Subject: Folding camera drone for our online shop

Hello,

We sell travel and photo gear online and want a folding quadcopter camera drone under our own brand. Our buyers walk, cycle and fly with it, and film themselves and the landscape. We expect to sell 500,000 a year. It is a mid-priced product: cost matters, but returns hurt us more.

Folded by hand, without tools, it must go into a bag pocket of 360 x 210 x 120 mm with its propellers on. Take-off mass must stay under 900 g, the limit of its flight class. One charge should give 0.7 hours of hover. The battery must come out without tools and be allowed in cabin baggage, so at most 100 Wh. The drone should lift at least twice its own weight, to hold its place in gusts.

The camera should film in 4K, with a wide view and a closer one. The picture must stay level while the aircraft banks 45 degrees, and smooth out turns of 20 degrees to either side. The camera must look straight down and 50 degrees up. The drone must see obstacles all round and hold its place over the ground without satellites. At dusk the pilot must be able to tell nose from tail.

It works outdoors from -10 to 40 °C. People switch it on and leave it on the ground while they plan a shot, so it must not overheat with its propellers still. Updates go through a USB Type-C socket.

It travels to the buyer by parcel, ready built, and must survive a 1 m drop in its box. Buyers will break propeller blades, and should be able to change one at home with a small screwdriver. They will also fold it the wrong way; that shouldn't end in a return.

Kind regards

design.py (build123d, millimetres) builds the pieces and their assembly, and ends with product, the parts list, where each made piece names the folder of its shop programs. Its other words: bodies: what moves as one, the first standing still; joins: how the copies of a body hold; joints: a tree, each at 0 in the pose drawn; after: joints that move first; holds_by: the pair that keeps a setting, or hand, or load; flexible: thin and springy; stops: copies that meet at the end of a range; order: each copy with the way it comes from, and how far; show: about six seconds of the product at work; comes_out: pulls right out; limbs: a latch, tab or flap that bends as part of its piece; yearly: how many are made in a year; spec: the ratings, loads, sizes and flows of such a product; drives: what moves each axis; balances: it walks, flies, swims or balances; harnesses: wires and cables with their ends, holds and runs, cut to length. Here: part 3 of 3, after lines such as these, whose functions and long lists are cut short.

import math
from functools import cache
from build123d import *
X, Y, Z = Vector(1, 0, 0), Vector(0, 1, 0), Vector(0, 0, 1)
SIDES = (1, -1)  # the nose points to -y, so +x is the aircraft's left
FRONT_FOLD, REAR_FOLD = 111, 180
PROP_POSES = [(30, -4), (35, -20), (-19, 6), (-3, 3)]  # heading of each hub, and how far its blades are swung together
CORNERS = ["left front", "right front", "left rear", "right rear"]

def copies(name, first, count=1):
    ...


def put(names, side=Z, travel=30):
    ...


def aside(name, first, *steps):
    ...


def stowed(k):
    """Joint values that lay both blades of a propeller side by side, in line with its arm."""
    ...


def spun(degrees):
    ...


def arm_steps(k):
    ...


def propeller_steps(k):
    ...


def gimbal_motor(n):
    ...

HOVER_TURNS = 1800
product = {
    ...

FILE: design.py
    "order": [
        {"put": ["Middle frame-1"]},
        *arm_steps(0), *arm_steps(1),
        aside("damped mount", "Damper plate-1", put(gimbal_motor(1), -Z), put(copies("Gimbal screw", 1, 2)), put(copies("Damper", 1, 4), -Z)),
        put("@damped mount"),
        aside("lens unit", "Camera bezel-1", put("Camera module-1", Y)),
        aside("camera", "Camera shell left-1", put(gimbal_motor(3), X), put(copies("Gimbal screw", 11, 2), -X), put("Camera shell right-1", -X), put("@lens unit", -Y), put("Pitch pivot-1", -X)),
        aside("gimbal", "Yaw arm-1", put(gimbal_motor(2), -Y), put(copies("Gimbal screw", 5, 2), Y), put("Roll yoke-1", -Y), put(copies("Gimbal screw", 7, 2), -Y, 50),
              put("@camera", -Y, 40), put(copies("Gimbal screw", 9, 2), X), put(copies("Yoke screw", 1, 2), -X)),
        put("@gimbal", -Z, 70), put(copies("Gimbal screw", 3, 2), -Z, 70),
        aside("flight board", "Flight board-1", put("Video module-1"), put("Thermal pad-1"), put("Heat sink-1")),
        put("@flight board"), put(copies("Board screw", 1, 4)), put(copies("Vision sensor", 1, 4)),
        aside("air duct", "Air duct-1", put(["Blower housing-1", "Blower impeller-1"], -Z), put(copies("Duct screw", 1, 2))),
        put("@air duct"), put(copies("Duct screw", 3, 2)),
        put("Top cover-1"), put(copies("Cover screw", 1, 4), -Z, 70),
        aside("power board", "Power board-1", put("Battery plug-1"), put("Down sensor-1", -Z)),
        put("Battery floor-1", -Z), put(copies("Floor screw", 1, 2), -Z), put("@power board", -Z), put(copies("Board screw", 5, 4), -Z),
        *arm_steps(2), *arm_steps(3),
        put("Belly cover-1", -Z), put(copies("Belly screw", 1, 6), -Z, 40), put(copies("Hinge screw", 1, 2), -Z), put(copies("Rubber foot", 3, 2), -Z),
        *(step for k in range(4) for step in propeller_steps(k)),
        aside("cells", "Battery board-1", put("Battery socket-1", -Y), put("Battery cells-1", Y)),
        aside("battery", "Battery tray-1", put("@cells", Z, 40), put("Battery lid-1")),
        put("@battery", Y, 115),
    ],
    "show": [
        {"light": True, "seconds": 0.5},
        {"move": {"gimbal yaw": 20, "gimbal roll": 30}, "seconds": 0.6},
        {"move": {"gimbal yaw": -20, "gimbal roll": -30}, "seconds": 0.6},
        {"move": {"gimbal yaw": 0, "gimbal roll": 0, **spun(360),
                  **{f"{name} blade {letter}": -s * swing for name, (_, swing) in zip(CORNERS, PROP_POSES) for letter, s in zip("AB", SIDES)}}, "seconds": 1},
        {"move": {"gimbal pitch": -90, **spun(HOVER_TURNS)}, "seconds": 1.2, "steady": True},
        {"move": {"gimbal pitch": 0, **spun(2 * HOVER_TURNS)}, "seconds": 1.2, "steady": True},
        {"move": {joint: at + spun(2 * HOVER_TURNS).get(joint, 0) for k in range(4) for joint, at in stowed(k).items()}, "seconds": 0.6},
        {"move": {f"{name} fold": REAR_FOLD for name in CORNERS[2:]}, "seconds": 0.7},
        {"move": {f"{name} fold": FRONT_FOLD for name in CORNERS[:2]}, "seconds": 0.7},
    ],
    "spec": {"grams": 720, "volts": 14.8, "watts": 80, "run_hours": 0.7, "use": "outdoor", "celsius": [-10, 40], "rpm": 8500},
}
